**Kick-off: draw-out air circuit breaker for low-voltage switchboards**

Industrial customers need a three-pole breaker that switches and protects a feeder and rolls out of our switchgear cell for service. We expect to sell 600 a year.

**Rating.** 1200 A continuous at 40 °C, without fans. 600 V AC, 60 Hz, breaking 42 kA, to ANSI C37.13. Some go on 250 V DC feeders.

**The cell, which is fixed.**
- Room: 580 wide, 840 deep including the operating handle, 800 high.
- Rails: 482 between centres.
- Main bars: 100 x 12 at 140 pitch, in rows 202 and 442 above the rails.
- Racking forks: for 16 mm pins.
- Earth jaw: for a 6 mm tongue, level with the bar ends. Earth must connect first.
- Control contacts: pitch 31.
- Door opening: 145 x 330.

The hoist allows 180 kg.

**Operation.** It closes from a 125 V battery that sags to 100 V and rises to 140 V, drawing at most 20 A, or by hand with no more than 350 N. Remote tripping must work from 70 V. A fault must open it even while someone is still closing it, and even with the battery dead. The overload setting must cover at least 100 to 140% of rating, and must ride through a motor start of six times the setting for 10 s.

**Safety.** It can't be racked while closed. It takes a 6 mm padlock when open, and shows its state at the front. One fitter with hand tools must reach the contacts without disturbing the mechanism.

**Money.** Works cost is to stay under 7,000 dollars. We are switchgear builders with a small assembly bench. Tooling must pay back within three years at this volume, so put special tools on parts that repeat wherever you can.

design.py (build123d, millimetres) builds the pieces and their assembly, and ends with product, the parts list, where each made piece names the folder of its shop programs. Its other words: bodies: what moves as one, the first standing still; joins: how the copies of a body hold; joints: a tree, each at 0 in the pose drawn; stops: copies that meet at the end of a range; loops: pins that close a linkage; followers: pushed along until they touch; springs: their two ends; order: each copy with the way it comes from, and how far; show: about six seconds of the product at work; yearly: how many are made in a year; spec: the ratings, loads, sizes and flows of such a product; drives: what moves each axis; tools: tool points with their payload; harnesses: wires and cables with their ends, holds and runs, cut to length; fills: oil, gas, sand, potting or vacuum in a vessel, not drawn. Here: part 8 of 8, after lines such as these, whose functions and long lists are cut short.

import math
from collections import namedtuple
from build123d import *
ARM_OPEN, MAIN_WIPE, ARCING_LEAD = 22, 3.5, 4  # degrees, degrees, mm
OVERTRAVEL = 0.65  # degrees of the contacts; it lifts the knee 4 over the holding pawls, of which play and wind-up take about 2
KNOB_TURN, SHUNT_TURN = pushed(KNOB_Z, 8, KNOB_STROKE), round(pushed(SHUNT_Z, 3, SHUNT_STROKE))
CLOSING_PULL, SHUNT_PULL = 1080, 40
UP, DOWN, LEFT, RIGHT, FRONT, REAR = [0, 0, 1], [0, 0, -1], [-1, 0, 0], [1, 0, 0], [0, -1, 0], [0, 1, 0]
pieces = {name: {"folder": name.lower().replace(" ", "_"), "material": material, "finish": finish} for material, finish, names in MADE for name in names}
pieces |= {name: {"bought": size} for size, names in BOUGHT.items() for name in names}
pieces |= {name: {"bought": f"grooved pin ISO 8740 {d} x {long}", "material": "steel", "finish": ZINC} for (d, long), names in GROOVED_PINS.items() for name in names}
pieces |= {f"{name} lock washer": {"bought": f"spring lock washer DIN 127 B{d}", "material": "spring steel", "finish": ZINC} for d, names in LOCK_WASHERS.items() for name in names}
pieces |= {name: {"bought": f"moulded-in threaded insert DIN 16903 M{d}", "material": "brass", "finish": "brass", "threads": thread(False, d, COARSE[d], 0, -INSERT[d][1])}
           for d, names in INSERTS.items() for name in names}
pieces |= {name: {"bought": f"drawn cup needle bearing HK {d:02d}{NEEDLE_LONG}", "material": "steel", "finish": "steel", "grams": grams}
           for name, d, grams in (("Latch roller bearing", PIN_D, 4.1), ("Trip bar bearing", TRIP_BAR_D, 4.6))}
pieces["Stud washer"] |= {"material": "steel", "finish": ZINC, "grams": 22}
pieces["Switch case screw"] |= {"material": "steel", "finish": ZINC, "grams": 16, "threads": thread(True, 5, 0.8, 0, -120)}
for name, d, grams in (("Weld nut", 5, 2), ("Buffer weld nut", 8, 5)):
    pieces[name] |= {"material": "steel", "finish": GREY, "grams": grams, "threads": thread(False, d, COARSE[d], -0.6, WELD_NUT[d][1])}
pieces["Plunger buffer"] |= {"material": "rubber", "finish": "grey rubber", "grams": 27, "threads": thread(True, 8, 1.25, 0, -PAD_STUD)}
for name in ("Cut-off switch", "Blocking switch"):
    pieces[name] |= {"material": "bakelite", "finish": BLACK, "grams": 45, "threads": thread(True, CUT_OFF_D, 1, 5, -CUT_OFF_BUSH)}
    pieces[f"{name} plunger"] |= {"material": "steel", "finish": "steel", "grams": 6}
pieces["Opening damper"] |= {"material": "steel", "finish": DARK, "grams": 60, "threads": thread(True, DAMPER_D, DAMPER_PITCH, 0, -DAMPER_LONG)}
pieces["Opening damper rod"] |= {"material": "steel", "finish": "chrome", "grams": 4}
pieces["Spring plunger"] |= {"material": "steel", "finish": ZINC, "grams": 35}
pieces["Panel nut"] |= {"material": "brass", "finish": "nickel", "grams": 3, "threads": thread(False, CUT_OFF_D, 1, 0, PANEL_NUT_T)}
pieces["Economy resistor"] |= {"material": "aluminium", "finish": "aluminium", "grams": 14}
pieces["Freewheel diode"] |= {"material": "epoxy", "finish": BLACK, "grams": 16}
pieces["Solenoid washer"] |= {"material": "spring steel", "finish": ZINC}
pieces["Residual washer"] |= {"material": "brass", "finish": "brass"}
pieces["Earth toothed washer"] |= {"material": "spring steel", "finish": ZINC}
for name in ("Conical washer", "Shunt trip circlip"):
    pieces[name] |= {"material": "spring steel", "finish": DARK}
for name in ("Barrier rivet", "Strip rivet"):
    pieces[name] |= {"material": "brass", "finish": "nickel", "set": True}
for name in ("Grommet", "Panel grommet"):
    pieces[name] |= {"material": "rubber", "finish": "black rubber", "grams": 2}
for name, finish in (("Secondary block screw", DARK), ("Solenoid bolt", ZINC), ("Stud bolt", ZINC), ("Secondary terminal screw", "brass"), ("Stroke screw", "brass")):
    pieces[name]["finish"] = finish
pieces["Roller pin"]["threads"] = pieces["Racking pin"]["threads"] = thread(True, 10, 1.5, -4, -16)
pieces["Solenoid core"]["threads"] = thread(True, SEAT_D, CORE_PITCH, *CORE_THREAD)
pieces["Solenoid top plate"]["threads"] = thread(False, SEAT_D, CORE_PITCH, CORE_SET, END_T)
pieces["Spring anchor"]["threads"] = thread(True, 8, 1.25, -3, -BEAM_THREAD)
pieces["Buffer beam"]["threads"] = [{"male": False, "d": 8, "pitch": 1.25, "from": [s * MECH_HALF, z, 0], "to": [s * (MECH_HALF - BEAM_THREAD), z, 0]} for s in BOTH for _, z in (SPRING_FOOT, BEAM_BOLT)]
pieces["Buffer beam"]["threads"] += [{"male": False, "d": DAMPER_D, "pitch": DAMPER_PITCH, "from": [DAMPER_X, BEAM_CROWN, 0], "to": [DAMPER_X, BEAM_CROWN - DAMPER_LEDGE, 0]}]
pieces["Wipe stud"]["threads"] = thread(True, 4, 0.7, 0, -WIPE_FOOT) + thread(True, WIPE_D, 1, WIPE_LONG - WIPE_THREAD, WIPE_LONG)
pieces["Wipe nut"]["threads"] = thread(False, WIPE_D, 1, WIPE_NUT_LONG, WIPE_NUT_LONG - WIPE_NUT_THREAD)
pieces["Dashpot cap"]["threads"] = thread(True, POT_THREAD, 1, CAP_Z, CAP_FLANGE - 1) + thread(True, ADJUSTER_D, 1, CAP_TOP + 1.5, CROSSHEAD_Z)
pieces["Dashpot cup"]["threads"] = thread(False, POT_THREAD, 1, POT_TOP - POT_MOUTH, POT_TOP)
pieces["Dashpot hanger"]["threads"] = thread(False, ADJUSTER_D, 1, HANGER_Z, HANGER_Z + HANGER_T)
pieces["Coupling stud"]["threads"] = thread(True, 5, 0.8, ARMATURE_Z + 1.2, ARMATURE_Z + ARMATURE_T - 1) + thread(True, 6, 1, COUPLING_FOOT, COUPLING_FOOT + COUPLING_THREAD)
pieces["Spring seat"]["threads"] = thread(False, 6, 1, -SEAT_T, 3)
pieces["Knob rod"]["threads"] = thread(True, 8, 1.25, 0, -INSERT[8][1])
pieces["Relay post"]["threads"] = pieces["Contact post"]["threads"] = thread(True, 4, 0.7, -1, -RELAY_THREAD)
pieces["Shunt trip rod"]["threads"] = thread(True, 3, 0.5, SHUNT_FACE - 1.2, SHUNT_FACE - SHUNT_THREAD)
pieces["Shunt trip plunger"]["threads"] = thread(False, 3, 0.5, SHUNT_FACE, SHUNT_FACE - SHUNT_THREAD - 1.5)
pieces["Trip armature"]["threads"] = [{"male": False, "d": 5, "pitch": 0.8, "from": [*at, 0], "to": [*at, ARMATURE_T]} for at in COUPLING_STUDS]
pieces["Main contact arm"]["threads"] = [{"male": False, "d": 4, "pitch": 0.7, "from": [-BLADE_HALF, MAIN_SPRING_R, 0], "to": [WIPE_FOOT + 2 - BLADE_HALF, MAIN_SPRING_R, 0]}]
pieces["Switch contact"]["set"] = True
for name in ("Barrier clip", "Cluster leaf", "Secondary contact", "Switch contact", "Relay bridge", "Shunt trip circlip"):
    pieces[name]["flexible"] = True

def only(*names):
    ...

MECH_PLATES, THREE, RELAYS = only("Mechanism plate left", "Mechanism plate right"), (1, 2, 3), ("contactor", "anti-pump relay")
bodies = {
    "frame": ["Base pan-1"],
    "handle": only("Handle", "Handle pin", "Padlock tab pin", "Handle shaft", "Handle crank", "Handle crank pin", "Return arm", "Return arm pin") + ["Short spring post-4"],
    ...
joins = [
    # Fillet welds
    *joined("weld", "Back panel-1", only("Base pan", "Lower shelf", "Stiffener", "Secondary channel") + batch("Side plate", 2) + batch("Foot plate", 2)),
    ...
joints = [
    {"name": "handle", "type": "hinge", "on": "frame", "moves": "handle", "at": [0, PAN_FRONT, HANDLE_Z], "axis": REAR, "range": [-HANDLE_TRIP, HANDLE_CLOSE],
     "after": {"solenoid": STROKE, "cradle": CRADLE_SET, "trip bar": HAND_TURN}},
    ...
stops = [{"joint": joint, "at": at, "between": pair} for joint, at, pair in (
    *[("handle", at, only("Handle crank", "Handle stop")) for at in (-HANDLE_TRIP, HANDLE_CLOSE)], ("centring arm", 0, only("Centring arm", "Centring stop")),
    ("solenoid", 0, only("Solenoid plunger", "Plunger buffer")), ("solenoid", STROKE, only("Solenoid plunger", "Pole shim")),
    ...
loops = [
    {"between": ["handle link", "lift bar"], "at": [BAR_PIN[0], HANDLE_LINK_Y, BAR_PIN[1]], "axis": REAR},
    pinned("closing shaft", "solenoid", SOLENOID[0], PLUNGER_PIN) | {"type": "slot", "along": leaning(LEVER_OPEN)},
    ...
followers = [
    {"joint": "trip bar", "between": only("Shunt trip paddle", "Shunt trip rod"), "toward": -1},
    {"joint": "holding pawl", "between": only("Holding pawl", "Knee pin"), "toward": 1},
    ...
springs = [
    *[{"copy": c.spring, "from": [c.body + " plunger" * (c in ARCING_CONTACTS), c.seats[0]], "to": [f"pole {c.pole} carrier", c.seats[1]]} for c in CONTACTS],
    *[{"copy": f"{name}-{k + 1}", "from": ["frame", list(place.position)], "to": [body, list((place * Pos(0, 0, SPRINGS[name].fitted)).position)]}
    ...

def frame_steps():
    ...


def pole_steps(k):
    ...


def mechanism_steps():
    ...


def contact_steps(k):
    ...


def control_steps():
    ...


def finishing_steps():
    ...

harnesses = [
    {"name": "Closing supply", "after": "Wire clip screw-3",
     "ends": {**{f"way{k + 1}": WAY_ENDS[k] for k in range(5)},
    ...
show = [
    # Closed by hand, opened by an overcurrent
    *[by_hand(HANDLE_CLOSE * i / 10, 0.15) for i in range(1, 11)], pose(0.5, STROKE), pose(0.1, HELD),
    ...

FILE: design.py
product = {
    "name": "Low-voltage draw-out air circuit breaker",
    "yearly": 600,
    "pieces": pieces, "bodies": bodies, "joins": joins, "joints": joints, "stops": stops, "loops": loops, "followers": followers, "springs": springs, "harnesses": harnesses,
    # The pulls are calculated, and rated at the start of the stroke, where they are weakest. The closing solenoid must give 460 N there; as the contacts wipe it must give 1620 to 1690, and gives 2080 to 2440 (1780 to 2150 at 100 V).
    # The magnets of the two relays and the three overcurrent trips work against their springs and aren't listed
    "drives": [{"joint": "solenoid", "by": only("Closing coil", "Solenoid plunger"), "rated": CLOSING_PULL, "peak": 3500, "speed": 400, "brake": False},
               {"joint": "shunt trip", "by": only("Shunt trip coil", "Shunt trip plunger"), "rated": SHUNT_PULL, "peak": 60, "speed": 400, "brake": False}],
    "order": [*frame_steps(), *[step for k in THREE for step in pole_steps(k)], *mechanism_steps(), *[step for k in THREE for step in contact_steps(k)], *control_steps(), *finishing_steps()],
    "show": show,
    "fills": [{"in": f"Dashpot cup-{k}", "of": "silicone oil 10000 cSt", "litres": 0.0097} for k in THREE],
    "spec": {"grams": 150000, "size": [520, 760, 722], "volts": 600, "amps": 1200, "hz": 60, "ka": 42, "watts_lost": 230, "cooling": "AN", "ip": "IP00",
             "mates": [["Cluster contact-1", "bar 100x12"], ["Earth bar-1", "earth jaw 6"], ["Secondary contact-1", "secondary strip at 31"], ["Roller-1", "cell rail"], ["Racking pin-1", "racking fork 16"], ["Earth bolt-1", "stud M8"]],
             "swap": {"pull": FRONT, "grip": "Racking pin-1", "release": "trip knob", "live": False, "tools": True},
             "loads": [{"joint": "handle", "newtons": 350}],
             "work": [{"drive": "solenoid", "by": "motor", "out": "pole 2 carrier", "travel": ARM_OPEN + MAIN_WIPE + OVERTRAVEL, "rated": CLOSING_PULL},
                      {"drive": "pole shaft", "by": "spring", "out": "pole 2 carrier", "travel": ARM_OPEN + MAIN_WIPE + OVERTRAVEL},
                      {"drive": "shunt trip", "by": "motor", "out": "trip bar", "travel": SHUNT_TURN, "rated": SHUNT_PULL}]},
}
